Hello,

We sell drives and controls to builders of packaging and handling machines, and we want a servo motor under our own name, made under contract. It is a small three-phase servo motor of low inertia for one positioning axis, with a holding brake and position feedback. We expect 20,000 a year. It is a middle-priced product: cost matters, but a machine standing still costs our customers more.

It must give 0.77 kW at 5000 rpm, 1.58 Nm at standstill and 3.61 Nm at peak, from our 400 to 460 V drives. Inertia with brake should stay under 0.7 kg cm², and cogging under 2% of the standstill torque. With the power off, the brake must hold the peak torque with no more than one degree of slack. It gets 24 V, which may sag by a tenth. The drive does the stopping.

The mounting is IEC flange 100: four M6 screws on a 100 mm circle, pilot 80 j6 by 2.8 mm, shaft 16 k6 by 40 mm with a 5 x 5 x 25 key and an M5 end thread. Belts pull with 350 N at the middle of the shaft end, and the bearings should last 20,000 hours at full speed. Our cables end in M23 x 1 plugs, one for power and brake, one for feedback. Both connectors must turn by hand through 180 degrees. The drive reads 1024 sine/cosine periods a turn and an absolute position within the turn.

Behind the mounting face we have 180 mm. Width is limited to 100 mm and height over the connectors to 150 mm, with the connectors facing forward. Mass: 4.2 kg at most. The motor sits on an aluminium plate about 300 mm square and 12 mm thick, in air of up to 40 °C. IP50 will do, but users must be able to add a 17 x 47 x 7 shaft seal. A workshop should be able to change the feedback unit without touching the winding.

The maker winds, machines, grinds and assembles in house, and has regular suppliers for plastics, rubber, castings, forgings, sheet, powder metal, profiles, springs and electronics.

**Design reasoning**

### What the numbers ask for

Three demands pull against each other: 1.58 Nm at standstill, inertia under 0.7 kg cm² with the brake on the shaft, and 180 mm of length for motor, brake and feedback. The worst mechanical cases are the 350 N belt pull, the 3.61 Nm peak, and the brake with worn linings, which must still hold that peak and still release on a sagging supply.

### A slim rotor with strong magnets

For equal torque, inertia grows with the square of the rotor's diameter. Core and magnets make up about 0.34 of an estimated 0.63 kg cm². A rotor a tenth larger, shortened to the same torque, would add 0.07 and use up the whole margin. The core therefore stays at 34 mm, and eight windows in each sheet save another 0.07.

Ferrite magnets would be cheaper, but they give about a third of the flux. The 25.5 mm stack would have to grow by some 50 mm, and the motor would pass 210 mm. I take eight NdFeB magnets, 3 mm thick in the middle and crowned to 1.8 mm at the edges. The crown is there for cogging, which I estimate at 0.012 Nm, under 1% of standstill torque. At 5000 rpm each 6.3 g magnet pulls outward with about 32 N (0.0063 kg x 0.0185 m x 524²). The glue carries that easily, and a glass wrap backs it up. The wrap measures 41 mm in a 42 mm stator bore, a gap of 0.5 mm.

### Winding and heat

Twelve teeth carry one coil each, so the end turns stay short. Each phase has 4 x 140 = 560 turns and links 0.12 Wb. That gives 1.5 x 4 x 0.12 = 0.72 Nm per ampere of crest current cold, about 0.66 warm, so standstill torque takes 2.4 A crest. At 5000 rpm the winding generates about 306 V between lines, below the 400 V at the bottom of the drive range. Under load, resistance and inductance add to that; the sum is still to be worked out, and may call for fewer turns.

The 0.45 mm wire carries 1.7 A rms in 0.159 mm², or 10.7 A/mm². That is too much for varnished coils standing in air, so the whole winding is potted in filled epoxy against the housing. A failed winding is then changed together with its housing. A circuit board joins the coils and is cast in too.

The stator is shrunk into an extruded 6063-T6 housing with 0.09 mm of interference. Warmed by 80 K, aluminium outgrows steel by about 0.07 mm on 80 mm, which leaves 0.02 mm; the tolerances of bore and sheets must be set within that. The profile brings ribs for the end screws and flats for the labels at no extra work. Its round wall, 44.6 mm in radius, clears the 10 mm heads of the M6 screws by 0.4 mm.

### Belt pull, bearings and shaft

The pull acts 33.5 mm ahead of the front bearing's middle, and the bearings stand 111.5 mm apart. The front one carries 350 x 145 / 111.5 = 455 N, the rear one 105 N. The front bore has to pass the 16 mm shaft end, so it is 17 mm. A 6003, rated near 6 kN, would last less than 10,000 hours. A 6203, at about 9.5 kN, gives (9500 / 455)³ million turns, or some 30,000 hours. Its outer ring is clamped by a retainer plate. The rear 6202 floats against a wave spring, so the shaft can grow.

The shaft is C45. Counting the notch, its weakest section under the belt is the 16.2 mm root of the front ring groove: 350 N x 27.6 mm / 417 mm³ = 23 N/mm². A notch factor of 3 makes that about 70, against some 250 for C45 in fatigue. At peak torque the output key sees 451 N on 40 mm², or 11 N/mm², against about 100.

### A brake between winding and rear bearing

Behind the rear bearing, the brake would be easier to reach. But its 42 mm would then hang on the shaft between bearing and encoder, and lining dust would fall beside the optics. I place it ahead of the bearing wall and accept the wider bearing span.

Six springs of 59.4 N press a toothed phenolic disc between armature and fixed plate. At a mean radius of 23.75 mm, two faces hold 356 x 2 x 0.02375 x 0.25 = 4.2 Nm at a poor friction of 0.25, and 5.1 Nm at 0.30. One face would hold only half, less than the peak.

The air gap is 0.15 mm, set by three ground sleeves that are longer than disc and armature together by that much. The play is 0.15 mm at the armature's forks and about 0.09 mm at the hub's teeth, which adds up to 40 arc minutes.

### Getting the leads past the brake

The winding's leads must reach the rear, and the field cup nearly fills the bore. Loose wires beside it could chafe, and taking the rear housing off would mean cutting them. Instead, two moulded ducts run through notches in the cup, one for the leads of the phases and one for those of the thermal switch. A third notch holds the brake's own socket. The notches are 120 degrees apart, which keeps the three circuits separate and the magnet's pull even.

All three sockets stand through windows in the bearing wall, where plugs with different keys meet them. The pigtails lie in loops behind the wall, with slack for the swivelling connectors.

### Ends, cover and bought units

At 20,000 a year, die casting in A380 pays for the front flange, rear housing and cover. Bearing seats, spigots and joint faces are turned afterwards. Laminations are stamped, about a million of each kind a year. Insulators and ducts are moulded, and the brake's cup, hub and sleeves are sintered.

O-rings of 1.5 mm cord, squeezed to 1.25 mm, close both housing joints, and foam closes the cover. The flange has the 47 mm seat for the optional seal.

The encoder is bought as a closed unit with its own bearings. It sits on a 1:10 taper, and a leaf arm keeps it from turning but gives along the shaft. The angled M23 receptacles, 32 mm apart, are bought as well.

### Assembly and service

1. The wound stator drops into the warmed housing and is potted.
2. The brake is built loose in the rear housing. The rotor's hub centres the disc as it enters, and only then are the plate's screws tightened.
3. The front flange goes on with its bearing.
4. The rotor enters from behind. The 41.4 mm balancing rings, larger than the wrap, keep it off the teeth.
5. Receptacles, plugs, encoder and cover follow.

To change the encoder, a workshop takes off the cover, one plug and three screws, and pulls the encoder's hub off its taper. The commutation offset must then be stored anew.

### Check against the brief

- **Power and torque:** 1.47 Nm x 524 rad/s = 770 W by design, if the voltage suffices under load. Standstill and peak torque are to be tested.
- **Inertia:** estimated at 0.63 kg cm², to be tested.
- **Cogging:** estimated under 1%, to be tested.
- **Brake torque:** met by calculation, 4.2 Nm new and 4.1 Nm with worn linings at a friction of 0.25, against 3.61 Nm.
- **Brake slack:** met, 40 arc minutes against one degree. It is the price of a sliding disc.
- **Brake release at 21.6 V:** to be tested. With linings worn to a 0.30 mm gap I estimate 370 N of pull against 349 N of springs. That margin is thin: if the test fails, the wear limit must come down or the coil pull harder.
- **Bearing life:** met for fatigue, about 30,000 hours against 20,000. Grease life beside a hot rotor is to be tested, and the grease chosen to suit.
- **Mounting, shaft end, M23 threads, 180 degree swivel:** met as drawn, with four holes on 100 mm, pilot 80 x 2.8, shaft 16 x 40, its key and M5 thread.
- **Feedback signals:** met by the bought encoder, with 1024 periods and single-turn absolute position. The buyer has yet to confirm its RS-485 protocol.
- **Length, width, height:** met, at 162.7, 89.4 and 132.4 mm against 180, 100 and 150, with the connectors facing forward. Turned to the rear, their mouths reach 179.4 mm, just inside the 180 mm, but a cable plugged in there needs room beyond it.
- **Mass:** about 3.7 kg, met by estimate against 4.2 kg.
- **Heat at 40 °C:** to be tested. I expect up to 126 °C in the winding, with the thermal switch at 155 °C.
- **IP50:** to be tested. The 47 mm seat takes the optional seal, but the shaft's 17 mm surface begins at the mounting face and so lies under only the inner 4.5 mm of the seal's 7 mm. Whether the lip runs there is to be tested with the chosen seal. If not, that surface must start further forward, if the buyer agrees.
- **Encoder change without touching the winding:** met for access. A 1:10 taper grips by itself, and the hub has no thread for a forcing screw, so pulling it off without damage is to be tested. The encoder's maker must be asked for such a thread.
- **Cost:** not costed; suppliers' quotes are needed first.

design.py (build123d, millimetres) builds the pieces and their assembly, and ends with product, the parts list, where each made piece names the folder of its shop programs. Its other words: bodies: what moves as one, the first standing still; joins: how the copies of a body hold; joints: a tree, each at 0 in the pose drawn; after: joints that move first; holds_by: the pair that keeps a setting, or hand, or load; flexible: thin and springy; stops: copies that meet at the end of a range; springs: their two ends; cables: drawn only; order: each copy with the way it comes from, and how far; show: about six seconds of the product at work; stands: false if it is held, hung or bolted down; mounted: what a wall, door or bench holds; in_place: wound, tied or threaded where it sits; carries: the load of its use; yearly: how many are made in a year; spec: the ratings, loads, sizes and flows of such a product; drives: what moves each axis; tools: tool points with their payload. Part 1 of 3:

FILE: design.py
"""Low-inertia AC servo motor, IEC frame 100, with holding brake, sine/cosine encoder and two swivelling M23 receptacles."""

import functools
import math

from build123d import *


# Round pieces are built along their own z; in the motor that is x, from the mounting face to the rear.
# A name that ends in _X is such a station.

# ---- Mounting face: IEC 60072 flange 100, pilot 80 j6, shaft 16 k6 x 40, key DIN 6885 A 5 x 5 x 25
FLANGE = 89.4
AXIS_Z = FLANGE / 2
FLANGE_T = 10
BOLT_CIRCLE, BOLT_HOLE = 100, 7
PILOT_D, PILOT_H = 80, 2.8
SHAFT_D, SHAFT_L = 16, 40
KEY_W, KEY_L, KEYWAY_DEPTH, KEY_X = 5, 25, 3, -22
END_THREAD, END_THREAD_DEPTH = 5, 12.5
SEAL_D, SEAL_FLOOR_X = 47, 4.5  # seat for the optional 17 x 47 x 7 shaft seal

# ---- Shop allowances and fits
STOCK = 0.6  # left on castings where they are machined
DRAFT, CAST_FILLET = 1.5, 0.5
LEAD = 0.5  # lead-in chamfers
SPIGOT_PLAY, PRESS, SHRINK = 0.04, 0.04, 0.09  # on the diameter; the stator's shrink fit still grips in a hot housing
JOURNAL_FIT, FLOAT_FIT = 0.005, 0.015  # middle of k5 under the bearings, and of H7 round the floating one
KEY_FIT = 0.03  # middle of P9: the keys sit tight in the shaft
PITCH = {2: 0.4, 2.5: 0.45, 3: 0.5, 4: 0.7, 5: 0.8}
CLEARANCE = {2: 2.4, 2.5: 2.9, 3: 3.4, 4: 4.5}
CORD, GLAND_W, GLAND_DEPTH = 1.5, 2, 1.25  # O-rings of the housing joints

# ---- Stator housing
HOUSING_L = 110
REAR_X = FLANGE_T + HOUSING_L
SIDE = 44  # half the width over the flats
RIB_OUT, RIB_IN = 28, 19.2
GROOVE_AT, GROOVE_FLOOR, PANEL = 15.5, 42.5, 10.2
WALL_R = 44.6  # clears the 10 mm heads of the M6 mounting screws
EXTRUDED_BORE, FRONT_BORE, REAR_BORE = 77, 80.5, 78.5
SPIGOT_L = 7
TIE_OUT, TIE_IN = 40, 24
FRONT_TIES = [(-TIE_OUT, TIE_IN), (TIE_IN, TIE_OUT), (TIE_OUT, -TIE_IN), (-TIE_IN, -TIE_OUT)]
REAR_TIES = [(-TIE_OUT, TIE_IN), (TIE_OUT, TIE_IN), (TIE_IN, -TIE_OUT), (-TIE_IN, -TIE_OUT)]
TIE_THREAD_DEPTH = 10.5
NOTCH_FLOOR_X, NOTCH_FROM, NOTCH_TO = 6.2, 14.5, 28.5

# ---- Bearings
FRONT_BEARING, REAR_BEARING = (17, 40, 12), (15, 35, 11)  # 6203 fixed, 6202 floating
FRONT_BEARING_X, REAR_BEARING_X = 7.5, 119.5
FRONT_BEARING_END = FRONT_BEARING_X + FRONT_BEARING[2]
FRONT_HUB_X, FRONT_HOLE = FRONT_BEARING_END - 0.15, 33  # the outer ring stands proud, so that the retainer clamps the narrowest one too
RETAINER_D, RETAINER_BORE, RETAINER_T, RETAINER_EAR = 47, 35, 2, 10
RETAINER_CIRCLE, RETAINER_ANGLE, RETAINER_THREAD_DEPTH = 50, 22.5, 11
RETAINER_RELIEF = 4  # drilled clear ahead of the thread: each screw stretches over two diameters and keeps its preload
FRONT_RING_GROOVE, FRONT_RING_T = 16.2, 1  # DIN 471 17
HUB_RING_GROOVE, HUB_RING_T = 17, 1.2  # DIN 471 18
RING_PLAY = 0.1
REAR_SEAT = REAR_BEARING[1] + FLOAT_FIT
SUPPORT_D, SUPPORT_T = 21, 1.5  # DIN 988 S 15 x 21: the 6202 wants a shoulder of 19.2 at least
WAVE_ROOM = 1.5

# ---- Rear housing and cover
REAR_L, LUG_T, REAR_TAPER = 36, 3.4, 3
PLATFORM_Z, PLATFORM_HALF = 45.5, 33.5
LEDGE_Z, SKIRT_Z, FOOT_HALF = 19, -27.6, 19
FLUTE_AT, FLUTE_R, FLUTE_DEPTH = 14.5, 5, 1
REAR_WALL = (-1, 3)  # the bearing wall's two faces
ROOM_R, ROOM_TOP, REAR_HOLE = 35.3, 41.2, 22
COVER_BOSS_R, CEILING_RIB_W, CEILING_RIB_Z, BOSS_CORE_L = 3.9, 5.2, 38.6, 28.5
BOSS_CORES = [(-25, 36), (25, 36), (37.5, -22.5), (-37.5, -22.5)]
EARTH_Y, EARTH_X = 32.8, 133
GASKET_T, GASKET_GAP, PAD_D = 1.2, 0.8, 5.2  # pads under the cover's screws stop the foam at a third
COVER_X = REAR_X + REAR_L + GASKET_GAP
COVER_T, DOME_D, DOME_H, COVER_TOP = 1.5, 57, 4.4, 44.5
COVER_SCREWS = [(-24.5, 35.3), (24.5, 35.3), (37, -22.3), (-37, -22.3)]

# ---- Stator: 12 slots, one coil a tooth
SHEET, SHEETS, STACK_X = 0.5, 51, 35
STACK_L = SHEET * SHEETS
STACK_END_X = STACK_X + STACK_L
STATOR_D, STATOR_BORE, SLOTS = 80, 42, 12
TOOTH_W, TOOTH_NECK, TOOTH_ROOT = 6, 23, 34
SLOT_MOUTH, MOUTH_R = 2.4, 22.3
PEG_CIRCLE, PEG_HOLE = 73, 3
LINER_T, INSULATOR_T, INSULATOR_H, INSULATOR_D = 0.25, 1.6, 8, 76
COIL_FROM, COIL_TO, COIL_THIN, COIL_THICK = 23.6, 33.5, 2.4, 5.1
POTTING_H, REAR_POTTING_H = 9.5, 14  # the rear pour covers board, joints and the ducts' feet

# ---- Connection board and the ways of the leads to the encoder room
BOARD_X, BOARD_T, BOARD_D, BOARD_BORE = STACK_END_X + INSULATOR_H, 1.6, 76, 44.4
TAIL_R, TAIL_V, TAIL_D, TAIL_HOLE, TAIL_X = 24, 2.5, 0.6, 0.9, BOARD_X + BOARD_T + 1
PHASE_ANGLE, BRAKE_ANGLE, THERMAL_ANGLE = 330, 90, 210  # three ways past the brake keep mains, 24 V and thermostat apart
PHASE_WIRE, BRAKE_WIRE, THERMAL_WIRE, SIGNAL_WIRE = 1.5, 1, 0.9, 0.8
FOOT_R, FOOT_PITCH, LEAD_HOLE = 34.2, 4.2, 1.1  # where the stator's leads start
THERMAL_SWITCH, THERMAL_R = (4, 11, 2.9), 33
SOCKET_X, SOCKET_R, SOCKET_W, SOCKET_H, SOCKET_L, SOCKET_PITCH = 110, 30.9, 10, 4.6, 17, 3
SILO, SILO_L, PLUG_L, LATCH_W, LATCH_H, LATCH_T, WINDOW_PLAY = 2.5, 7, 7, 2.6, 0.5, 0.7, 0.3
DUCT_X, DUCT_END_X, DUCT_W, DUCT_TOP, DUCT_FLOOR = BOARD_X + BOARD_T, 117.5, 12.6, 35, (31.5, 27.4)
TENON_W, TENON_H = 1.6, 2.6
TENON_ROOT = 9  # the tenons' roots stand out of the resin, and one takes the gate, clear of board and brake

# ---- Rotor: 8 surface magnets
# Crowned magnets, 3 thick in the middle and 1.8 at the edges, keep cogging and torque ripple within 1% of the stall torque.
POLES, MAGNET_L, MAGNET_T, MAGNET_EDGE, MAGNET_ARC = 8, 25.4, 3, 1.8, 40
CORE_D, CORE_BORE = 34, 20
CORE_WINDOW = [(11.6, -3.9, 0.6), (15.6, -2, 1), (15.6, 2, 1), (11.6, 3.9, 0.6)]  # brings the inertia with brake under 0.65 kg cm2
POLE_RIB_W, POLE_RIB_H, STACKING_KEY_W, STACKING_KEY_H = 1.3, 0.6, 1.6, 0.7
WRAP_D, GLUE = 41, 0.03
BALANCE_D, BALANCE_T = 41.4, 2  # larger than the wrap: the rings keep it off the teeth as the rotor goes in
COLLAR_D, WAIST_D, TAIL_SHAFT_D = 22, 19.8, 17.6

# ---- Spring-applied brake, 24 V
BRAKE_D, CUP_L, CUP_BORE = 72, 26, 22
CUP_X = REAR_X + REAR_WALL[0] - CUP_L
BRAKE_COIL_IN, BRAKE_COIL_OUT, CUP_DEPTH, CUP_THREAD_DEPTH = 37, 51, 20, 9.5
BRAKE_CIRCLE, BRAKE_SCREW_ANGLE, SPRINGS = 61, 30, 6
CHANNEL_W, CHANNEL_FLOOR = DUCT_W + 1, 26.8
SPRING_D, SPRING_WIRE, SPRING_COILS, SPRING_FREE, SPRING_POCKET, SPRING_DEPTH = 6.3, 1, 8, 22.6, 6.6, 15.5
AIR_GAP, ARMATURE_T = 0.15, 4.8  # faced disc, ground armature and sleeves hold the gap to 0.11..0.19
RECESS_D, RECESS_DEPTH = 29.5, 2.5  # in the armature, for the hub's end and its ring
DISC_D, DISC_T, DISC_WEB, LINING_IN = 53, 4, 3.4, 42
PLATE_T, PLATE_BORE, EAR_D = 2.9, 32, 11
SLEEVE_D, SLEEVE_BORE, SLEEVE_PLAY = 7, 4.2, 0.15
SLEEVE_L = DISC_T + ARMATURE_T + AIR_GAP
ARMATURE_X, DISC_X = CUP_X - AIR_GAP - ARMATURE_T, CUP_X - SLEEVE_L
HUB_X, HUB_L, HUB_BORE = DISC_X - 4.5, 9, 18
HUB_TEETH, HUB_ROOT, HUB_TIP, TOOTH_PLAY, TOOTH_LEAD = 18, 25, 28, 0.04, 0.8  # teeth and forks give 40 arc minutes of backlash
HUB_KEY_W, HUB_KEY_L, HUB_KEYWAY_DEPTH = 4, 8, 2.5

# ---- Encoder: a closed unit that runs on its own bearings, on a 1:10 taper
ENCODER_X, ENCODER_POCKET, ENCODER_D, ENCODER_L = 135, 56, 38, 21
ARM_SCREW_Y, ARM_FOOT, ARM_T = 23, 1.2, 0.3
STUB_D, STUB_TAPER, STUB_X, SHAFT_END_X, STUB_THREAD_DEPTH = 10, 0.1, 131.5, 139, 9
ENCODER_HUB_X, ENCODER_HUB_D, ENCODER_SCREW_X = 132.5, 14, 147
ENCODER_PLUG, ENCODER_PITCH, ENCODER_PLUG_X, ENCODER_PLUG_R, ENCODER_PLUG_ANGLE = (5, 9, 7), 2, 152.5, 16, 115

# ---- Angled receptacles, M23 x 1; sizes from the swivel axis on the platform
SWIVEL_X, SWIVEL_Y, SWIVEL_RANGE = 138.2, 16, 180
BASE, BASE_T, BASE_SHOULDER, BASE_H, BASE_SCREWS = 28, 4.8, 10.5, 12.6, 22
NECK_D, NECK_SEAT, NECK_STEM, NECK_BORE, NECK_HOLE = 24.6, 22, 16.5, 14, 16
ELBOW_Z, ELBOW_D, ELBOW_FRONT, ELBOW_BACK, ELBOW_BORE = 27, 26, -22.2, 15.2, 19
CREST_FRONT, CREST_BACK, HOOD_SCREW_AT, HOOD_SCREW_Z = 40.7, 42.2, 11.8, 39.4
GRIP_RIBS = [(25, 23), (38, 25), (50, 26)]  # angle, length
BARREL_THREAD, BARREL_THREAD_L, BARREL_L, BARREL_SEAT, BARREL_SEAT_L, POWER_NOSE = 23, 13, 19, 22, 6, 6
BARREL_RING_AT, BARREL_KEY_W, BARREL_FLARE = -26.8, 2, 0.7
INSERT_D, INSERT_TAIL_D, INSERT_FROM, INSERT_SHOULDER, INSERT_TO = 18, 16.4, -30, -18, -13
PIN_FROM, PIN_SHOULDER, PIN_TO, EARTH_LEAD = -38.5, -28.5, -17.5, 1.5  # the earth pin makes first and breaks last
COLLAR_OUT, COLLAR_H, EARTH_SPRING_AT, EARTH_SPRING_L = 3.8, 2.5, -26, 4
BUNDLE_D, BUNDLE_SHARE = 5.2, 0.31  # in the neck the leads lie as their contacts do, drawn together to this share
POWER_PINS, EARTH_PIN = {"A": (-4.7, -1.7), "B": (0, -5), "C": (4.7, -1.7)}, (0, 0.8)  # U, V, W, and earth on D
BRAKE_PINS = {"F": (-2.6, 5.7), "G": (2.6, 5.7)}
SPARE_PINS = {"E": (-5.8, 3.2), "H": (5.8, 3.2), "L": (-3, 3)}
SIGNAL_RINGS = [(6.3, 11), (3.2, 5), (0, 1)]  # 17 positions
ENCODER_PINS, THERMAL_PINS = (1, 2, 3, 4, 5, 6, 11, 12), (13, 14)

# ---- Labels
LABEL_T = 0.1
WARNING, WARNING_X = (36, 20, 3), 91.6
RATING, RATING_X = (70, 36, 2), 65  # on the underside

UP = (Align.CENTER, Align.CENTER, Align.MIN)
DOWN = (Align.CENTER, Align.CENTER, Align.MAX)


def polar(r, angle):
    return r * math.cos(math.radians(angle)), r * math.sin(math.radians(angle))


def turned(point, angle):
    c, s = polar(1, angle)
    return (point[0] * c - point[1] * s, point[0] * s + point[1] * c, *point[2:])


def slope(angle):
    return math.tan(math.radians(angle))


def both_sides(points):
    """A right half, from the top down, and its mirror image."""
    return points + [(-x, *rest) for x, *rest in reversed(points)]


def outline(points, plane=Plane.XY):
    """A sketch through corners (x, y) or (x, y, radius)."""
    clockwise = sum(p[0] * q[1] - p[1] * q[0] for p, q in zip(points, points[1:] + points[:1])) < 0
    with BuildSketch(plane) as sketch:
        Polygon(*[p[:2] for p in (points[::-1] if clockwise else points)], align=None)
        for x, y, *radius in points:
            if radius:
                fillet(sketch.vertices().sort_by_distance((x, y, 0))[0], radius[0])
    return sketch.sketch


def section(points):
    """A half section (r, z), to revolve about z."""
    return outline(points, Plane.XZ)


def ring(outside, inside, height, chamfer_by=0):
    with BuildPart() as part:
        with BuildSketch():
            Circle(outside / 2)
            Circle(inside / 2, mode=Mode.SUBTRACT)
        extrude(amount=height)
        if chamfer_by:
            chamfer(part.edges().filter_by(GeomType.CIRCLE), chamfer_by)
    return part.part


def rounded_end(core, end):
    """A die's core with its lowest (0) or highest (-1) edges rounded."""
    return core.fillet(CAST_FILLET, core.edges().group_by(Axis.Z)[end])


def tap_drill(d):
    return d - PITCH[d]


def drill_depth(d, thread_depth):
    return thread_depth + 3 * PITCH[d]


def tapped(d, depth):
    """The room of a blind tapped hole, from z = 0 down."""
    core, bottom = tap_drill(d) / 2, drill_depth(d, depth)
    with BuildPart() as part:
        revolve(section([(0, 0), (d / 2, 0), (d / 2, -depth), (core, -depth), (core, -bottom), (0, -bottom - core * slope(20))]), Axis.Z)
    return part.part


def facing_front(z):
    """The plane of a face at z that looks along -z; its y runs down."""
    return Plane((0, 0, z), x_dir=(1, 0, 0), z_dir=(0, 0, -1))


def spigot(bore, way, face):
    """From the tip of a spigot to the face that it stands on, with its O-ring groove."""
    r, tip, groove = (bore - SPIGOT_PLAY) / 2, face + way * SPIGOT_L, face + way * SPIGOT_L / 2
    lead_in = [(r - LEAD, tip), (r, tip - way * 2 * LEAD)]
    root, near, far = bore / 2 - GLAND_DEPTH, groove + way * GLAND_W / 2, groove - way * GLAND_W / 2
    return lead_in + [(r, near), (root, near), (root, far), (r, far), (r, face)]


# ================================================================ Housings
RETAINER_SCREWS = [polar(RETAINER_CIRCLE / 2, RETAINER_ANGLE + 90 * k) for k in range(4)]
BRAKE_SCREWS = [polar(BRAKE_CIRCLE / 2, BRAKE_SCREW_ANGLE + 120 * k) for k in range(3)]
BRAKE_SPRINGS = [polar(BRAKE_CIRCLE / 2, 360 / SPRINGS * k) for k in range(SPRINGS)]
BOLTS = [polar(BOLT_CIRCLE / 2, 45 + 90 * k) for k in range(4)]


def flange_pockets():
    """Cores that lighten the plate's corners from behind; the housing covers them."""
    with BuildPart() as part:
        with BuildSketch(Plane.XY.offset(FLANGE_T + STOCK), mode=Mode.PRIVATE) as pocket:
            Circle(WALL_R - 0.6)
            Rectangle(2 * SIDE - 3.6, 2 * RIB_OUT - 2.4)
            Circle(FRONT_BORE / 2 + 1.2, mode=Mode.SUBTRACT)
            Polygon((0, 0), polar(FLANGE, 22), polar(FLANGE, 47), align=None, mode=Mode.INTERSECT)
            fillet(pocket.vertices(), 1)
        with PolarLocations(0, 4):
            add(rounded_end(extrude(pocket.sketch, amount=-8, taper=2, mode=Mode.PRIVATE), 0))
    return part.part


def bolt_cores():
    with BuildPart() as part:
        with Locations(*[(x, y, -STOCK) for x, y in BOLTS]):
            Cone(BOLT_HOLE / 2 - 0.8, BOLT_HOLE / 2 - 0.25, FLANGE_T + 2 * STOCK, align=UP)
    return part.part


def retainer_bosses(foot, top):
    """They stand against the bearing hub, clear of the seal's seat."""
    with BuildPart() as part:
        with Locations(*[(x, y, foot) for x, y in RETAINER_SCREWS]):
            Cone(4, 3.3, top - foot, align=UP)
        Cylinder(SEAL_D / 2 - 0.2, top, align=UP, mode=Mode.SUBTRACT)
    return part.part


@functools.cache
def front_flange_casting():
    front, back, tip, hub = -STOCK, FLANGE_T + STOCK, FLANGE_T + SPIGOT_L + STOCK, FRONT_HUB_X + STOCK
    nose, floor = -PILOT_H - STOCK, 1.5
    seal, seat, hole = SEAL_D / 2, FRONT_BEARING[1] / 2, FRONT_HOLE / 2
    with BuildPart() as part:
        with BuildSketch(Plane.XY.offset(back)):
            RectangleRounded(FLANGE, FLANGE, FLANGE / 2 - BOLTS[0][0])
        extrude(amount=front - back, taper=DRAFT)
        Cylinder(38.5, 2 * hub, mode=Mode.SUBTRACT)
        # pilot, spigot and bearing hub, cored out between them
        revolve(section([
            (seal - 0.3, nose), (PILOT_D / 2 + 0.3, nose), (PILOT_D / 2 + 0.45, front), (FRONT_BORE / 2 + 0.7, back), (FRONT_BORE / 2 + 0.4, tip),
            (37.7, tip), (37.2, floor, 1.5), (26.8, floor, 1.5), (23.8, hub), (seat - 0.25, hub), (seat - 0.9, FRONT_BEARING_X + STOCK, 0.5),
            (hole - 0.4, FRONT_BEARING_X + STOCK), (hole - 0.6, (FRONT_BEARING_X + SEAL_FLOOR_X) / 2), (hole - 0.4, SEAL_FLOOR_X - STOCK), (seal - 0.75, SEAL_FLOOR_X - STOCK, 0.8),
        ]), Axis.Z)
        with BuildSketch(Plane.XY.offset(floor - 1)):
            with PolarLocations(31.5, 8, RETAINER_ANGLE):
                Rectangle(14, 3.4)
        extrude(amount=FLANGE_T - floor, taper=3)
        fillet(part.edges(Select.NEW).filter_by_position(Axis.Z, floor - 0.1, FLANGE_T - 2), 0.8)
        add(retainer_bosses(floor - 0.5, hub))
        # screw notches, one to a side
        notch = [(48, NOTCH_TO), (35.5, NOTCH_TO, 2), (35.5, TIE_IN - 2, 3), (39.5, NOTCH_FROM, 1.5), (48, NOTCH_FROM)]
        for k in range(4):
            place = [turned((-x, y, *r), 90 * k) for x, y, *r in notch]
            core = extrude(outline(place, Plane.XY.offset(NOTCH_FLOOR_X)), amount=front - NOTCH_FLOOR_X, taper=-2, mode=Mode.PRIVATE)
            add(rounded_end(core, -1), mode=Mode.SUBTRACT)
        add([flange_pockets(), bolt_cores()], mode=Mode.SUBTRACT)
    return part.part


def make_front_flange():
    seal, seat, hole = SEAL_D / 2, FRONT_BEARING[1] / 2, FRONT_HOLE / 2
    with BuildPart() as part:
        add(front_flange_casting())
        revolve(section([
            (hole, SEAL_FLOOR_X), (seal, SEAL_FLOOR_X), (seal, LEAD - PILOT_H), (seal + LEAD, -PILOT_H),
            (PILOT_D / 2 - LEAD, -PILOT_H), (PILOT_D / 2, LEAD - PILOT_H), (PILOT_D / 2, 0), (FLANGE, 0), (FLANGE, FLANGE_T),
            *reversed(spigot(FRONT_BORE, 1, FLANGE_T)), (30, FLANGE_T + SPIGOT_L), (30, FRONT_HUB_X), (seat + LEAD, FRONT_HUB_X), (seat, FRONT_HUB_X - LEAD),
            (seat, FRONT_BEARING_X), (hole, FRONT_BEARING_X),
        ]), Axis.Z, mode=Mode.INTERSECT)
        with Locations(*BOLTS):
            Hole(BOLT_HOLE / 2)
        with Locations(*[(x, y, FLANGE_T) for x, y in FRONT_TIES]):
            Cylinder(CLEARANCE[4] / 2, FLANGE_T - NOTCH_FLOOR_X, align=DOWN, mode=Mode.SUBTRACT)
        with Locations(*[(x, y, FRONT_HUB_X) for x, y in RETAINER_SCREWS]):
            add(tapped(3, RETAINER_THREAD_DEPTH), mode=Mode.SUBTRACT)
            Cylinder(CLEARANCE[3] / 2, RETAINER_RELIEF, align=DOWN, mode=Mode.SUBTRACT)
    return part.part


def eared_ring(outside, bore, circle, angle, count, ear, hole):
    """A flat ring with an ear for each screw."""
    with BuildSketch() as sketch:
        Circle(outside / 2)
        with PolarLocations(circle / 4, count, angle):
            SlotCenterToCenter(circle / 2, ear)
        fillet([v for v in sketch.vertices() if abs(math.hypot(v.X, v.Y) - outside / 2) < 0.01 and abs(v.Y) > 0.01], ear / 5)
        Circle(bore / 2, mode=Mode.SUBTRACT)
        with PolarLocations(circle / 2, count, angle):
            Circle(hole / 2, mode=Mode.SUBTRACT)
    return sketch.sketch


def retainer_outline():
    return eared_ring(RETAINER_D, RETAINER_BORE, RETAINER_CIRCLE, RETAINER_ANGLE, len(RETAINER_SCREWS), RETAINER_EAR, CLEARANCE[3])


def make_bearing_retainer():
    """It clamps the front bearing's outer ring against its shoulder."""
    with BuildPart() as part:
        extrude(retainer_outline(), amount=RETAINER_T)
    return part.part


def housing_outline():
    """A round wall with flats, eight screw ribs, and two vee grooves in each side."""
    vee = [(SIDE, RIB_IN), (GROOVE_FLOOR, GROOVE_AT), (SIDE, PANEL)]
    with BuildSketch() as sketch:
        Circle(WALL_R)
        Rectangle(2 * SIDE, 2 * SIDE, mode=Mode.INTERSECT)
        RectangleRounded(2 * RIB_OUT, 2 * SIDE, SIDE - TIE_OUT)
        RectangleRounded(2 * SIDE, 2 * RIB_OUT, 1)
        fillet([v for v in sketch.vertices() if abs(math.hypot(v.X, v.Y) - WALL_R) < 0.01 and min(abs(v.X), abs(v.Y)) > RIB_IN], 1)
        for a in (1, -1):
            for b in (1, -1):
                Polygon(*[(a * x, b * y) for x, y in vee], align=None, mode=Mode.SUBTRACT)
        fillet([v for v in sketch.vertices() if any(math.dist((abs(v.X), abs(v.Y)), p) < 0.01 for p in vee)], 1)
    return sketch.sketch


def housing_bore():
    """Front spigot seat, stator seat with its shoulder, and rear spigot seat."""
    front, seat, rear, step, shoulder = FRONT_BORE / 2, STATOR_D / 2, REAR_BORE / 2, SPIGOT_L + 1, STACK_END_X - FLANGE_T
    return [(front + LEAD, 0), (front, 2 * LEAD), (front, step), (seat, step + 1), (seat, shoulder), (rear, shoulder), (rear, HOUSING_L - 2 * LEAD), (rear + LEAD, HOUSING_L)]


def make_stator_housing():
    with BuildPart() as part:
        extrude(housing_outline(), amount=HOUSING_L)
        revolve(section([(0, 0), *housing_bore(), (0, HOUSING_L)]), Axis.Z, mode=Mode.SUBTRACT)
        with Locations(*[Location((x, y, 0), (180, 0, 0)) for x, y in FRONT_TIES], *[Location((x, y, HOUSING_L)) for x, y in REAR_TIES]):
            add(tapped(4, TIE_THREAD_DEPTH), mode=Mode.SUBTRACT)
    return part.part


def rear_corners(z, top, top_radius=1.5):
    """The rear housing's section at z: connector platform, side cheeks, bevelled lower corners and foot."""
    d = (z - LUG_T) * slope(REAR_TAPER)
    return both_sides([
        (PLATFORM_HALF - d, top, top_radius), (PLATFORM_HALF - d, LEDGE_Z - d, 4 + d), (SIDE - d, LEDGE_Z - d, 1.5), (SIDE - d, SKIRT_Z + d, 1.5),
        (30 - d / 3, SKIRT_Z + d, 2), (FOOT_HALF - d, -36 + d / 2, 2), (FOOT_HALF - d, d - SIDE, 2),
    ])


def room_outline():
    """The encoder room at its mouth."""
    with BuildSketch() as sketch:
        Circle(ROOM_R)
        with Locations((0, COVER_SCREWS[2][1] + COVER_BOSS_R)):
            Rectangle(78, 32, align=(Align.CENTER, Align.MIN))
        Rectangle(27.6, 39, align=(Align.CENTER, Align.MAX))
        # corner bosses and two ceiling ribs keep the holes of the cover's and the receptacles' screws blind
        boss_x, boss_y = (v - COVER_BOSS_R for v in COVER_SCREWS[1])
        near, far = (SWIVEL_Y - BASE_SCREWS / 2 + way * CEILING_RIB_W / 2 for way in (-1, 1))
        rib = [(near, ROOM_TOP, 1.4), (near, CEILING_RIB_Z, 1), (far, CEILING_RIB_Z, 1), (far, ROOM_TOP, 1.4)]
        add(outline(both_sides([*rib, (boss_x, ROOM_TOP, 1.4), (boss_x, boss_y, COVER_BOSS_R), (28.3, boss_y, 1.4), (28.3, 0)])))
        fillet([v for v in sketch.vertices() if v.Y < 29], 2.5)
    return sketch.sketch


def boss_cores():
    """They hollow the cover's bosses from the front, outside the O-ring; the housing covers them."""
    with BuildPart() as part:
        with Locations(*[(x, y, -STOCK) for x, y in BOSS_CORES]):
            Cone(2.7, 2.1, BOSS_CORE_L, align=UP)
        fillet(part.edges().group_by(Axis.Z)[-1], 1)
    return part.part


def windows():
    """The three sockets pass the bearing wall here; the draft leads them in."""
    latch = 2 * LATCH_H + LATCH_T  # its room as it rides over the ramp
    with BuildPart() as part:
        with BuildSketch(Plane.XY.offset(REAR_WALL[1])):
            with PolarLocations(SOCKET_R - latch / 2, 3, BRAKE_ANGLE):
                RectangleRounded(SOCKET_H + latch + 2 * WINDOW_PLAY, SOCKET_W + 2 * WINDOW_PLAY, 1)
        extrude(amount=REAR_WALL[0] - STOCK - REAR_WALL[1], taper=-5)
    return part.part


WAVE_FLOOR = REAR_BEARING_X + REAR_BEARING[2] + WAVE_ROOM - REAR_X
ENCODER_SEAT = ENCODER_X - REAR_X


@functools.cache
def rear_housing_casting():
    front, back, tip, seat_top = -STOCK, REAR_L + STOCK, -SPIGOT_L - STOCK, ENCODER_SEAT + STOCK
    seat, hole, wall = REAR_BEARING[1] / 2, REAR_HOLE / 2, REAR_WALL[0] - STOCK
    top = lambda z: PLATFORM_Z + 0.3 + (back - z) * slope(0.8)
    with BuildPart() as part:
        loft([outline(rear_corners(z, top(z)), Plane.XY.offset(z)) for z in (LUG_T, back)], ruled=True)
        # the lug plate repeats the stator housing's section
        plate = lambda z, d: both_sides([
            (PLATFORM_HALF + d, top(z), 1.5), (PLATFORM_HALF + d, 30.5 + d, 1), (35.7 + d, RIB_OUT + d, 1), (SIDE + d, RIB_OUT + d, 1), (SIDE + d, SKIRT_Z - d, 1.5),
            (35.7 + d, SKIRT_Z - d, 1), (RIB_OUT + d, -35.7 - d, 1), (RIB_OUT + d, -SIDE - d, SIDE - TIE_OUT),
        ])
        loft([outline(plate(z, (LUG_T - z) * slope(DRAFT)), Plane.XY.offset(z)) for z in (front, LUG_T)], ruled=True)
        # the vee grooves run out along the tapered cheeks
        for way in (1, -1):
            with Locations(*[Location((way * (SIDE - FLUTE_DEPTH + FLUTE_R), y, front - 1), (0, -way, 0)) for y in (FLUTE_AT, -FLUTE_AT)]):
                Cylinder(FLUTE_R, REAR_L + 3, align=UP, mode=Mode.SUBTRACT)
        # encoder room, bearing hub and bosses
        room = extrude(Pos(0, 0, back) * room_outline(), amount=REAR_WALL[1] - back, taper=1.2, mode=Mode.PRIVATE)
        add(rounded_end(room, 0), mode=Mode.SUBTRACT)
        revolve(section([(0, 0), (24, 0), (24, REAR_WALL[1]), (21.8, REAR_WALL[1], 1), (21, seat_top), (0, seat_top)]), Axis.Z)
        with Locations((ARM_SCREW_Y, 0, REAR_WALL[1]), (-ARM_SCREW_Y, 0, REAR_WALL[1])):
            Cone(4, 3.4, seat_top - REAR_WALL[1], align=UP)
        with BuildSketch(Plane.XY.offset(REAR_WALL[1])):
            with Locations((EARTH_Y + 2.2, 0)):
                SlotOverall(12.8, 8.4)
        extrude(amount=EARTH_X - REAR_X - REAR_WALL[1], taper=3)
        # spigot, brake seat and bearing bore
        r = REAR_BORE / 2
        revolve(section([(0, tip), (r + 0.4, tip), (r + 0.7, front, 0.6), (r + 2, front), (r + 2, 0), (0, 0)]), Axis.Z)
        revolve(section([
            (0, tip), (BRAKE_D / 2 - 0.3, tip), (BRAKE_D / 2 - 0.75, wall, 0.8), (seat - 0.25, wall), (seat - 0.85, WAVE_FLOOR - STOCK, 0.5), (hole - 0.4, WAVE_FLOOR - STOCK),
            (hole - 0.6, (WAVE_FLOOR + ENCODER_SEAT) / 2), (hole - 0.4, seat_top), (0, seat_top),
        ]), Axis.Z, mode=Mode.SUBTRACT)
        add([windows(), boss_cores()], mode=Mode.SUBTRACT)
    return part.part


SWIVELS = [(way * SWIVEL_Y, SWIVEL_X - REAR_X) for way in (-1, 1)]
BASE_HOLES = [(a * BASE_SCREWS / 2, b * BASE_SCREWS / 2) for a in (-1, 1) for b in (-1, 1)]
BASE_THREAD_DEPTH, COVER_THREAD_DEPTH, ARM_THREAD_DEPTH, EARTH_THREAD_DEPTH = 4, 4.6, 7.5, 6.5
NECK_HOLE_DEPTH, NECK_PASSAGE, PASSAGE_DEPTH, BRAKE_PLAY = 3, 14, 6, 0.06


def make_rear_housing():
    seat, hole, pilot = REAR_SEAT / 2, REAR_HOLE / 2, BRAKE_D / 2
    with BuildPart() as part:
        add(rear_housing_casting())
        revolve(section([
            (hole, WAVE_FLOOR), (seat, WAVE_FLOOR), (seat, REAR_WALL[0] + LEAD), (seat + LEAD, REAR_WALL[0]), (pilot, REAR_WALL[0]),
            (pilot, LEAD - SPIGOT_L), (pilot + LEAD, -SPIGOT_L), *spigot(REAR_BORE, -1, 0), (FLANGE, 0), (FLANGE, REAR_L),
            (ENCODER_POCKET / 2, REAR_L), (ENCODER_POCKET / 2, ENCODER_SEAT), (hole + LEAD, ENCODER_SEAT), (hole, ENCODER_SEAT - LEAD),
        ]), Axis.Z, mode=Mode.INTERSECT)
        split(bisect_by=Plane((0, PLATFORM_Z, 0), z_dir=(0, 1, 0)), keep=Keep.BOTTOM)
        with Locations(*[Location((x, PLATFORM_Z, z), (-90, 0, 0)) for x, z in SWIVELS]):
            Cylinder(NECK_HOLE / 2, NECK_HOLE_DEPTH, align=DOWN, mode=Mode.SUBTRACT)
            Cylinder(NECK_PASSAGE / 2, PASSAGE_DEPTH, align=DOWN, mode=Mode.SUBTRACT)
            with Locations(*BASE_HOLES):
                add(tapped(2.5, BASE_THREAD_DEPTH), mode=Mode.SUBTRACT)
        with Locations(*REAR_TIES):
            Cylinder(CLEARANCE[4] / 2, LUG_T, align=UP, mode=Mode.SUBTRACT)
        with Locations(*[(x, y, REAR_WALL[0]) for x, y in BRAKE_SCREWS]):
            Cylinder(CLEARANCE[4] / 2, REAR_WALL[1] - REAR_WALL[0], align=UP, mode=Mode.SUBTRACT)
        with Locations(*[(x, y, REAR_L) for x, y in COVER_SCREWS]):
            add(tapped(3, COVER_THREAD_DEPTH), mode=Mode.SUBTRACT)
        with Locations((ARM_SCREW_Y, 0, ENCODER_SEAT), (-ARM_SCREW_Y, 0, ENCODER_SEAT)):
            add(tapped(3, ARM_THREAD_DEPTH), mode=Mode.SUBTRACT)
        with Locations((EARTH_Y, 0, EARTH_X - REAR_X)):
            add(tapped(4, EARTH_THREAD_DEPTH), mode=Mode.SUBTRACT)
    return part.part


def cover_outline():
    return outline(rear_corners(REAR_L + 2, COVER_TOP, 6))


def make_rear_cover():
    r, top, lip = DOME_D / 2, COVER_T + DOME_H, ROOM_R - 0.3
    with BuildPart() as part:
        extrude(cover_outline(), amount=COVER_T, taper=5)
        # raised centre, with a ring groove in its face
        revolve(section([(0, 1), (r + 2, 1), (r + 2, COVER_T), (r, COVER_T, 0.6), (r - 1, top, 4), (21.5, top), (21, top - 0.4), (20, top - 0.4), (19.5, top), (0, top)]), Axis.Z)
        revolve(section([(0, 0), (r - 1.5, 0), (r - 2.7, top - 1.9, 2.5), (0, top - 1.9)]), Axis.Z, mode=Mode.SUBTRACT)
        # a lip centres it in the encoder room
        revolve(section([(lip - 3, 1), (lip, 1), (lip, 0), (lip - 0.3, -2), (lip - 1.7, -2), (lip - 1.9, 0, 0.6), (lip - 3, 0)]), Axis.Z)
        with Locations(*COVER_SCREWS):
            Cone(PAD_D / 2 - 0.05, PAD_D / 2, GASKET_GAP, align=DOWN)
            Cone(CLEARANCE[3] / 2, CLEARANCE[3] / 2 + 0.15, COVER_T, align=UP, mode=Mode.SUBTRACT)
            Cone(CLEARANCE[3] / 2 + 0.05, CLEARANCE[3] / 2, GASKET_GAP, align=DOWN, mode=Mode.SUBTRACT)
    return part.part


def gasket_outline():
    with BuildSketch() as sketch:
        add(cover_outline())
        add(room_outline(), mode=Mode.SUBTRACT)
        with Locations(*COVER_SCREWS):
            Circle(PAD_D / 2, mode=Mode.SUBTRACT)
    return sketch.sketch


def make_cover_gasket():
    with BuildPart() as part:
        extrude(gasket_outline(), amount=GASKET_T)
    return part.part


def label(length, width, radius):
    with BuildPart() as part:
        with BuildSketch():
            RectangleRounded(length, width, radius)
        extrude(amount=LABEL_T)
    return part.part


def make_warning_label():
    return label(*WARNING)


def make_rating_label():
    return label(*RATING)


# ================================================================ Stator
SLOT_PITCH = 360 / SLOTS
PEG_HOLES = [polar(PEG_CIRCLE / 2, 60 * k) for k in range(6)]


def slot_corners(mouth_from=STATOR_BORE / 2 - 1.5):
    """One slot, lying along +x, between two parallel-sided teeth."""
    neck, root = (turned((u, TOOTH_W / 2, 0.5), -SLOT_PITCH / 2) for u in (TOOTH_NECK, TOOTH_ROOT))
    half = [(mouth_from, -SLOT_MOUTH / 2)] * bool(mouth_from) + [(MOUTH_R, -SLOT_MOUTH / 2), neck, root]
    return half + [(TOOTH_ROOT / polar(1, SLOT_PITCH / 2)[0], 0)] + [(x, -y, *r) for x, y, *r in reversed(half)]


def slotted_disc(outside, bore):
    with BuildSketch() as sketch:
        Circle(outside / 2)
        Circle(bore / 2, mode=Mode.SUBTRACT)
        with PolarLocations(0, SLOTS, SLOT_PITCH / 2):
            add(outline(slot_corners()), mode=Mode.SUBTRACT)
    return sketch.sketch


def stator_outline():
    with BuildSketch() as sketch:
        add(slotted_disc(STATOR_D + SHRINK, STATOR_BORE))
        with Locations(*PEG_HOLES):
            Circle(PEG_HOLE / 2, mode=Mode.SUBTRACT)
    return sketch.sketch


def make_stator_lamination():
    with BuildPart() as part:
        extrude(stator_outline(), amount=SHEET)
    return part.part


@functools.cache
def make_end_insulator():
    wall = TOOTH_ROOT + 1.4
    with BuildPart() as part:
        extrude(slotted_disc(INSULATOR_D, STATOR_BORE + 0.8), amount=INSULATOR_T)
        revolve(section([(wall, INSULATOR_T), (wall + 1.6, INSULATOR_T), (wall + 1.45, INSULATOR_H), (wall + 0.15, INSULATOR_H)]), Axis.Z)
        with BuildSketch(Plane.XY.offset(INSULATOR_T)):  # a post on each tooth keeps the coil out of the bore
            with PolarLocations(TOOTH_NECK - 0.75, SLOTS):
                Rectangle(1.5, TOOTH_W - 0.2)
        extrude(amount=INSULATOR_H - INSULATOR_T - 2, taper=1)
        with Locations(*PEG_HOLES[::2]):
            Cone(PEG_HOLE / 2 - 0.2, PEG_HOLE / 2 - 0.05, 2, align=DOWN)
    return part.part


LINER_L = STACK_L + 2 * INSULATOR_T


@functools.cache
def make_slot_liner():
    with BuildPart() as part:
        with BuildSketch() as sketch:
            add(outline(slot_corners(0)))
            add(offset(outline(slot_corners(0)), -LINER_T, kind=Kind.INTERSECTION, mode=Mode.PRIVATE), mode=Mode.SUBTRACT)
            with Locations((MOUTH_R, 0)):
                Rectangle(2, SLOT_MOUTH + 0.2, mode=Mode.SUBTRACT)
        extrude(amount=LINER_L / 2, both=True)
    return part.part


@functools.cache
def make_coil():
    """140 turns on one tooth, which points along +x; both tails stand to the rear."""
    width, length = TOOTH_W + 2 * LINER_T, LINER_L
    with BuildPart() as part:
        for u, build in ((COIL_FROM, COIL_THIN), (COIL_TO, COIL_THICK)):
            with BuildSketch(Plane.YZ.offset(u)):
                RectangleRounded(width + 2 * build, length + 2 * build, build + 0.3)
        loft(ruled=True)
        Box(STATOR_D, width, length, mode=Mode.SUBTRACT)
        with Locations(*[(TAIL_R, v, length / 2 + 1) for v in (-TAIL_V, TAIL_V)]):
            Cylinder(TAIL_D / 2, TAIL_X - STACK_END_X - INSULATOR_T - 1, align=UP)
    return part.part


@functools.cache
def make_thermal_switch():
    """It lies on the end turns of two phases, in a notch of the board."""
    with BuildPart() as part:
        with BuildSketch():
            RectangleRounded(*THERMAL_SWITCH[:2], 1.5)
        extrude(amount=-THERMAL_SWITCH[2])
    return part.part


TEETH = [PHASE_ANGLE + SLOT_PITCH * (k + 0.5) for k in range(SLOTS)]  # counted from the phase leads: U, V, W, U, V, W and so on
WAYS = (1, 0, -1)  # U, V and W side by side; two-core circuits take the outer ways
LEAD_PADS = [turned((FOOT_R, way * FOOT_PITCH), PHASE_ANGLE) for way in WAYS]
TAIL_PADS = [[turned((TAIL_R, side * TAIL_V), angle) for side in (-1, 1)] for angle in TEETH]  # start and finish of each coil


def board_outline():
    """Rim notches take the ducts' tenons and the thermal switch."""
    with BuildSketch() as sketch:
        Circle(BOARD_D / 2)
        Circle(BOARD_BORE / 2, mode=Mode.SUBTRACT)
        with Locations(*[Rot(0, 0, PHASE_ANGLE) * Pos(DUCT_TOP - TENON_H - 0.6, way * (DUCT_W + TENON_W) / 2) for way in (1, -1)]):
            RectangleRounded(10, TENON_W + 0.2, 0.6, align=(Align.MIN, Align.CENTER), mode=Mode.SUBTRACT)
        with Locations(Rot(0, 0, THERMAL_ANGLE) * Pos(THERMAL_R - THERMAL_SWITCH[0] / 2 - 0.2, 0)):
            RectangleRounded(10, DUCT_W + 2 * TENON_W + 0.2, 1, align=(Align.MIN, Align.CENTER), mode=Mode.SUBTRACT)
    return sketch.sketch


@functools.cache
def make_connection_board():
    """It joins the twelve coils in star, four in series a phase."""
    with BuildPart() as part:
        extrude(board_outline(), amount=BOARD_T)
        with Locations(*[pad for pads in TAIL_PADS for pad in pads]):
            Hole(TAIL_HOLE / 2)
        with Locations(*LEAD_PADS):
            Hole(LEAD_HOLE / 2)
    return part.part


DUCT_L, DUCT_POCKET = DUCT_END_X - DUCT_X, SOCKET_X - DUCT_X


def duct_cores():
    """A groove for each lead, and the socket's pocket."""
    seat, half = SOCKET_R - SOCKET_H / 2 - DUCT_TOP, SOCKET_W / 2 + GLUE
    with BuildPart() as part:
        extrude(outline(both_sides([(half, DUCT_L + 1), (half, DUCT_POCKET)]), Plane.XY.offset(seat)), amount=1 - seat, taper=-1)
        for way in WAYS:
            ends = []
            for y, pitch, r in ((-1, FOOT_PITCH, FOOT_R + 0.1), (DUCT_POCKET + 1, SOCKET_PITCH, SOCKET_R - 0.1)):
                floor, side = r - PHASE_WIRE / 2 - DUCT_TOP, PHASE_WIRE / 2 + 0.02
                top = side + (1 - floor) * slope(0.7)
                ends.append(outline([(way * pitch + x, z) for x, z in both_sides([(top, 1), (side, floor)])], Plane.XZ.offset(-y)))
            loft(ends, ruled=True)
    return part.part


@functools.cache
def make_lead_duct():
    """It carries three leads past the brake, and their socket at its nose. Along y from its foot; z = 0 is the open side, toward the housing."""
    half, (foot, nose) = DUCT_W / 2, (r - DUCT_TOP for r in DUCT_FLOOR)
    with BuildPart() as part:
        extrude(outline(both_sides([(half, DUCT_L, 1), (half, 0)])), amount=nose, taper=1)
        extrude(outline([(0, foot), (DUCT_POCKET - 4, nose), (0, nose)], Plane.YZ), amount=DUCT_W, both=True, mode=Mode.SUBTRACT)
        for way in (1, -1):  # tenons
            extrude(outline([(way * x, y) for x, y in ((half - 1, 0), (half, 0), (half, 0.1 - BOARD_T), (half + TENON_W, 0.1 - BOARD_T), (half + TENON_W, TENON_ROOT), (half - 1, TENON_ROOT + 2))]), amount=-TENON_H)
        add(duct_cores(), mode=Mode.SUBTRACT)
    return part.part


def lying_along(angle, r, z):
    """For what lies along the motor's axis, r from it: the piece's y points to the rear, its z outward."""
    return Rot(0, 0, angle) * Plane((r, 0, z), x_dir=(0, 1, 0), z_dir=(1, 0, 0)).location


STACK_MID, STACK_TURN = Pos(0, 0, STACK_L / 2), Rot(0, 0, TEETH[0])
COIL_PLACES = [STACK_MID * Rot(0, 0, angle) for angle in TEETH]
LINER_PLACES = [STACK_MID * Rot(0, 0, angle + SLOT_PITCH / 2) for angle in TEETH]
INSULATOR_PLACES = [STACK_TURN * Rot(180, 0, 0), STACK_TURN * Pos(0, 0, STACK_L)]
BOARD_PLACE = Pos(0, 0, BOARD_X - STACK_X)
THERMAL_PLACE = Rot(0, 0, THERMAL_ANGLE) * Pos(THERMAL_R, 0, DUCT_X - STACK_X)
DUCT_PLACES = [lying_along(angle, DUCT_TOP, DUCT_X - STACK_X) for angle in (PHASE_ANGLE, THERMAL_ANGLE)]


def stator_lead(angle, way):
    """From the board to the socket, as (across, up, station)."""
    return turned((FOOT_R, way * FOOT_PITCH, DUCT_X), angle), turned((SOCKET_R, way * SOCKET_PITCH, SOCKET_X), angle)


STATOR_LEADS = [stator_lead(PHASE_ANGLE, way) for way in WAYS] + [stator_lead(THERMAL_ANGLE, way) for way in WAYS[::2]]


def make_potting():
    """Epoxy poured round a mandrel: it fills the slots, ties the end turns to the housing, and casts in every joint of the winding."""
    bore, top = STATOR_BORE / 2 + 0.2, STACK_L + REAR_POTTING_H
    with BuildPart() as part:
        revolve(section([(bore, -POTTING_H), (STATOR_D / 2, -POTTING_H), (STATOR_D / 2, 0), (bore, 0)]), Axis.Z)
        revolve(section([(bore, STACK_L), (REAR_BORE / 2, STACK_L), (REAR_BORE / 2, top), (bore, top)]), Axis.Z)
        with BuildSketch():
            with PolarLocations(0, SLOTS, PHASE_ANGLE):
                add(outline(slot_corners(bore)))
        extrude(amount=STACK_L)
        with Locations(BOARD_PLACE):
            add(extrude(board_outline(), amount=BOARD_T, mode=Mode.PRIVATE), mode=Mode.SUBTRACT)
        for piece, places in (
            (make_end_insulator(), INSULATOR_PLACES), (make_slot_liner(), LINER_PLACES), (make_coil(), COIL_PLACES), (make_thermal_switch(), [THERMAL_PLACE]), (make_lead_duct(), DUCT_PLACES),
        ):
            with Locations(*places):
                add(piece, mode=Mode.SUBTRACT)
        for start, end in STATOR_LEADS:
            with Locations(Plane(Vector(start) - (0, 0, STACK_X), z_dir=Vector(end) - start)):
                Cylinder(PHASE_WIRE / 2, REAR_POTTING_H, align=UP, mode=Mode.SUBTRACT)
    return part.part


# ================================================================ Rotor
SUPPORT_X = REAR_BEARING_X - SUPPORT_T
CORE_SEAT = (STACK_X - BALANCE_T, STACK_END_X + BALANCE_T)
SHAFT_GROOVES = [  # root diameter, from, to
    (FRONT_RING_GROOVE, FRONT_BEARING_X - FRONT_RING_T, FRONT_BEARING_X + RING_PLAY),  # its play lies under the bearing
    (HUB_RING_GROOVE, HUB_X + HUB_L, HUB_X + HUB_L + HUB_RING_T + RING_PLAY),
]
SHAFT_STEPS = [  # diameter, from, to
    (SHAFT_D, -SHAFT_L, 0), (FRONT_BEARING[0] + JOURNAL_FIT, 0, FRONT_BEARING_END), (COLLAR_D, FRONT_BEARING_END, CORE_SEAT[0]),
    (CORE_BORE + PRESS, CORE_SEAT[0], CORE_SEAT[1] + 1), (WAIST_D, CORE_SEAT[1] + 1, HUB_X), (HUB_BORE - GLUE, HUB_X, CUP_X),
    (TAIL_SHAFT_D, CUP_X, SUPPORT_X), (REAR_BEARING[0] + JOURNAL_FIT, SUPPORT_X, STUB_X), (STUB_D, STUB_X, SHAFT_END_X),
]
KEYWAYS = [  # width, length, middle, floor
    (KEY_W - KEY_FIT, KEY_L, KEY_X, SHAFT_D / 2 - KEYWAY_DEPTH), (HUB_KEY_W - KEY_FIT, HUB_KEY_L, HUB_X + HUB_L / 2, HUB_BORE / 2 - HUB_KEYWAY_DEPTH),
]


def stub_radius(x):
    return (STUB_D - STUB_TAPER * (x - STUB_X)) / 2


def shaft_profile(steps=SHAFT_STEPS):
    """(r, z) from the drive end to the encoder end; the outer corner of each step has a lead-in."""
    radii, points = [0, *(d / 2 for d, _, _ in steps), 0], []
    for (d, start, end), before, after in zip(steps, radii, radii[2:]):
        r = d / 2
        lead = lambda other: LEAD if r - other > 2 else min(0.3, r - other)
        points += [(r - lead(before), start), (r, start + lead(before))] if r > before else [(r, start)]
        points += [(r, end - lead(after)), (r - lead(after), end)] if r > after else [(r, end)]
    points[-2:] = [(stub_radius(SHAFT_END_X - LEAD), SHAFT_END_X - LEAD), (stub_radius(SHAFT_END_X) - LEAD, SHAFT_END_X)]  # the encoder's taper
    return [p for p, q in zip(points, points[1:] + [(0, 0)]) if math.dist(p, q) > 0.001]


def make_shaft():
    with BuildPart() as part:
        revolve(section([(0, -SHAFT_L), *shaft_profile(), (0, SHAFT_END_X)]), Axis.Z)
        for root, start, end in SHAFT_GROOVES:
            revolve(section([(root / 2, start), (COLLAR_D, start), (COLLAR_D, end), (root / 2, end)]), Axis.Z, mode=Mode.SUBTRACT)
        for width, length, middle, floor in KEYWAYS:
            with BuildSketch(Plane.YZ.offset(floor)):
                with Locations((0, middle)):
                    SlotOverall(length, width, rotation=90)
            extrude(amount=width, mode=Mode.SUBTRACT)
        with Locations(facing_front(-SHAFT_L)):
            add(tapped(END_THREAD, END_THREAD_DEPTH), mode=Mode.SUBTRACT)
        with Locations((0, 0, SHAFT_END_X)):
            add(tapped(3, STUB_THREAD_DEPTH), mode=Mode.SUBTRACT)
    return part.part


def key(width, length):
    with BuildPart() as part:
        with BuildSketch(Plane.YZ):
            SlotOverall(length, width, rotation=90)
        extrude(amount=width)
    return part.part


def make_shaft_key():
    return key(KEY_W, KEY_L)


def make_hub_key():
    return key(HUB_KEY_W, HUB_KEY_L)


def rotor_outline():
    with BuildSketch() as sketch:
        Circle(CORE_D / 2)
        with PolarLocations(CORE_D / 2, POLES, 180 / POLES):  # ribs space the magnets
            RectangleRounded(2 * POLE_RIB_H, POLE_RIB_W, 0.3)
        Circle(CORE_BORE / 2, mode=Mode.SUBTRACT)
        with PolarLocations(CORE_BORE / 2, 2, 180 / POLES):  # the stacking mandrel's keys bring all ribs into line
            RectangleRounded(2 * STACKING_KEY_H, STACKING_KEY_W, 0.3, mode=Mode.SUBTRACT)
        with PolarLocations(0, POLES):  # windows under the poles, where little flux runs
            add(outline(CORE_WINDOW), mode=Mode.SUBTRACT)
    return sketch.sketch


def make_rotor_lamination():
    with BuildPart() as part:
        extrude(rotor_outline(), amount=SHEET)
    return part.part


def make_balancing_ring():
    return ring(BALANCE_D, CORE_BORE, BALANCE_T)

def make_magnet():
    inner, edge, half = CORE_D / 2 + GLUE, CORE_D / 2 + MAGNET_EDGE, MAGNET_ARC / 2
    with BuildPart() as part:
        with BuildSketch():
            with BuildLine():
                seat = ThreePointArc(polar(inner, -half), (inner, 0), polar(inner, half))
                crown = ThreePointArc(polar(edge, -half), (CORE_D / 2 + MAGNET_T, 0), polar(edge, half))
                Line(seat @ 0, crown @ 0)
                Line(seat @ 1, crown @ 1)
            make_face()
        extrude(amount=MAGNET_L / 2, both=True)
    return part.part


def make_rotor_wrap():
    return ring(WRAP_D, CORE_D + 2 * (MAGNET_T + GLUE), MAGNET_L)


# ================================================================ Bearings and rings
def bearing_race(bore, outside):
    return bore + 0.32 * (outside - bore)


def inner_ring(bore, outside, width):
    with BuildPart() as part:
        add(ring(bearing_race(bore, outside), bore, width))
        chamfer(part.edges().filter_by(GeomType.CIRCLE).sort_by(SortBy.RADIUS)[:2], 0.3)
    return part.part


def outer_ring(bore, outside, width):
    with BuildPart() as part:
        add(ring(outside, bearing_race(bore, outside) + 0.1, width))
        chamfer(part.edges().filter_by(GeomType.CIRCLE).sort_by(SortBy.RADIUS)[-2:], 0.3)
    return part.part


def make_front_bearing_inner():
    return inner_ring(*FRONT_BEARING)


def make_front_bearing_outer():
    return outer_ring(*FRONT_BEARING)


def make_rear_bearing_inner():
    return inner_ring(*REAR_BEARING)


def make_rear_bearing_outer():
    return outer_ring(*REAR_BEARING)


def make_support_washer():
    return ring(SUPPORT_D, REAR_BEARING[0] + 0.05, SUPPORT_T)


def retaining_ring(groove, thickness, width, lug, hole):
    """DIN 471: a tapered ring with two eyes."""
    r, angle = groove / 2, math.degrees((lug / 2 + 0.8) / (groove / 2 + lug / 2))
    with BuildPart() as part:
        with BuildSketch():
            with Locations((0, -width / 4)):
                Circle(r + 0.75 * width)
            Circle(r, mode=Mode.SUBTRACT)
            Polygon((0, 0), polar(groove, 90 - angle), polar(groove, 90 + angle), align=None, mode=Mode.SUBTRACT)
            with Locations(*[polar(r + lug / 2, 90 + way * angle) for way in (1, -1)]):
                Circle(lug / 2 - 0.05)
                Circle(hole / 2, mode=Mode.SUBTRACT)
        extrude(amount=thickness)
    return part.part


def make_front_ring():
    return retaining_ring(FRONT_RING_GROOVE, FRONT_RING_T, 2.3, 3.8, 1.7)


def make_hub_ring():
    return retaining_ring(HUB_RING_GROOVE, HUB_RING_T, 2.4, 3.9, 2)


def make_wave_spring():
    """One turn with four waves, drawn 0.15 into each seat."""
    strip, bite = 0.4, 0.15
    rise = (WAVE_ROOM + 2 * bite - strip) / 2
    edge = lambda r: Edge.make_spline([Vector(*polar(r, a), rise - bite + rise * polar(1, 4 * a)[0]) for a in range(5, 356, 5)])
    with BuildPart() as part:
        extrude(Face.make_surface_from_curves(edge(14.5), edge(REAR_BEARING[1] / 2 - 0.4)), amount=strip, dir=(0, 0, 1))
    return part.part


def o_ring(bore, cord):
    with BuildPart() as part:
        Torus((bore + cord) / 2, cord / 2)
    return part.part


def make_front_seal():
    return o_ring(FRONT_BORE - 2 * GLAND_DEPTH, CORD)


def make_rear_seal():
    return o_ring(REAR_BORE - 2 * GLAND_DEPTH, CORD)


# ================================================================ Brake
def channel(width, floor, radius):
    """A notch in the rim, on +x."""
    return outline([(floor, -width / 2, radius), (BRAKE_D, -width / 2), (BRAKE_D, width / 2), (floor, width / 2, radius)])


def cup_outline(stock=0):
    """Two notches let the ducts pass; the third seats the brake's socket."""
    with BuildSketch() as sketch:
        Circle((BRAKE_D - BRAKE_PLAY) / 2 + stock)
        with Locations(Rot(0, 0, PHASE_ANGLE), Rot(0, 0, THERMAL_ANGLE)):
            add(channel(CHANNEL_W, CHANNEL_FLOOR, 0.8), mode=Mode.SUBTRACT)
        with Locations(Rot(0, 0, BRAKE_ANGLE)):
            add(channel(SOCKET_W + 0.2, SOCKET_R - SOCKET_H / 2 - GLUE, 0.5), mode=Mode.SUBTRACT)
    return sketch.sketch


def coil_groove():
    """It opens into all three notches, so that the outer pole pulls evenly."""
    with BuildSketch() as sketch:
        Circle(BRAKE_COIL_OUT / 2)
        with PolarLocations(BRAKE_D / 2, 3, BRAKE_ANGLE):
            Rectangle(BRAKE_D / 2, CHANNEL_W)
        Circle(BRAKE_COIL_IN / 2, mode=Mode.SUBTRACT)
    return sketch.sketch


def make_field_cup():
    rim = (BRAKE_D - BRAKE_PLAY) / 2
    with BuildPart() as part:
        extrude(cup_outline(), amount=CUP_L)
        Hole(CUP_BORE / 2)
        extrude(coil_groove(), amount=CUP_DEPTH, mode=Mode.SUBTRACT)
        with Locations(*BRAKE_SPRINGS):
            Cylinder(SPRING_POCKET / 2, SPRING_DEPTH, align=UP, mode=Mode.SUBTRACT)
        revolve(section([(rim - LEAD, CUP_L), (rim + LEAD, CUP_L), (rim + LEAD, CUP_L - 2 * LEAD)]), Axis.Z, mode=Mode.SUBTRACT)
        with Locations(*[Location((x, y, z), (turn, 0, 0)) for x, y in BRAKE_SCREWS for z, turn in ((0, 180), (CUP_L, 0))]):
            add(tapped(4, CUP_THREAD_DEPTH), mode=Mode.SUBTRACT)
    return part.part


BRAKE_COIL_L = CUP_DEPTH - 0.8
SPRING_L = SPRING_DEPTH + AIR_GAP


def make_brake_coil():
    return ring(BRAKE_COIL_OUT - 0.2, BRAKE_COIL_IN + 0.2, BRAKE_COIL_L, LEAD)


def make_brake_spring():
    return ring(SPRING_D, SPRING_D - 2 * SPRING_WIRE, SPRING_L)


def armature_outline():
    with BuildSketch() as sketch:
        Circle(BRAKE_D / 2 - 0.5)
        with PolarLocations(0, 3, BRAKE_ANGLE):
            add(channel(CHANNEL_W + 1, CHANNEL_FLOOR, 2.5), mode=Mode.SUBTRACT)
        with PolarLocations(BRAKE_CIRCLE / 2 + 4.8, 3, BRAKE_SCREW_ANGLE):  # fine-blanked forks slide on the sleeves and carry the torque
            SlotCenterToCenter(10, SLEEVE_D + SLEEVE_PLAY, mode=Mode.SUBTRACT)
        fillet([v for v in sketch.vertices() if math.hypot(v.X, v.Y) > BRAKE_D / 2 - 0.6 and abs(v.Y) > 1], 2)
        Circle(CUP_BORE / 2, mode=Mode.SUBTRACT)
    return sketch.sketch


def make_armature():
    with BuildPart() as part:
        extrude(armature_outline(), amount=ARMATURE_T)
        Cylinder(RECESS_D / 2, RECESS_DEPTH, align=UP, mode=Mode.SUBTRACT)
    return part.part


def plate_outline():
    return eared_ring(DISC_D, PLATE_BORE, BRAKE_CIRCLE, BRAKE_SCREW_ANGLE, len(BRAKE_SCREWS), EAR_D, CLEARANCE[4])


def make_fixed_plate():
    with BuildPart() as part:
        extrude(plate_outline(), amount=PLATE_T)
    return part.part


def make_brake_sleeve():
    return ring(SLEEVE_D, SLEEVE_BORE, SLEEVE_L)


def spline_outline(play=0):
    """Straight-flanked teeth; the first lies on +x, over the key."""
    root, tip = HUB_ROOT / 2 + 2 * play, HUB_TIP / 2 + 2 * play
    tooth = [(root, -1.45 - play * 0.3), (tip, -0.85 - play * 0.3), (tip, 0.85 + play * 0.3), (root, 1.45 + play * 0.3)]
    return outline([turned(p, 360 / HUB_TEETH * k) for k in range(HUB_TEETH) for p in tooth])


def hub_bore_outline(stock=0):
    with BuildSketch() as sketch:
        Circle(HUB_BORE / 2 - stock)
        Rectangle(KEYWAYS[1][3] + HUB_KEY_W + 0.2, HUB_KEY_W, align=(Align.MIN, Align.CENTER))
    return sketch.sketch
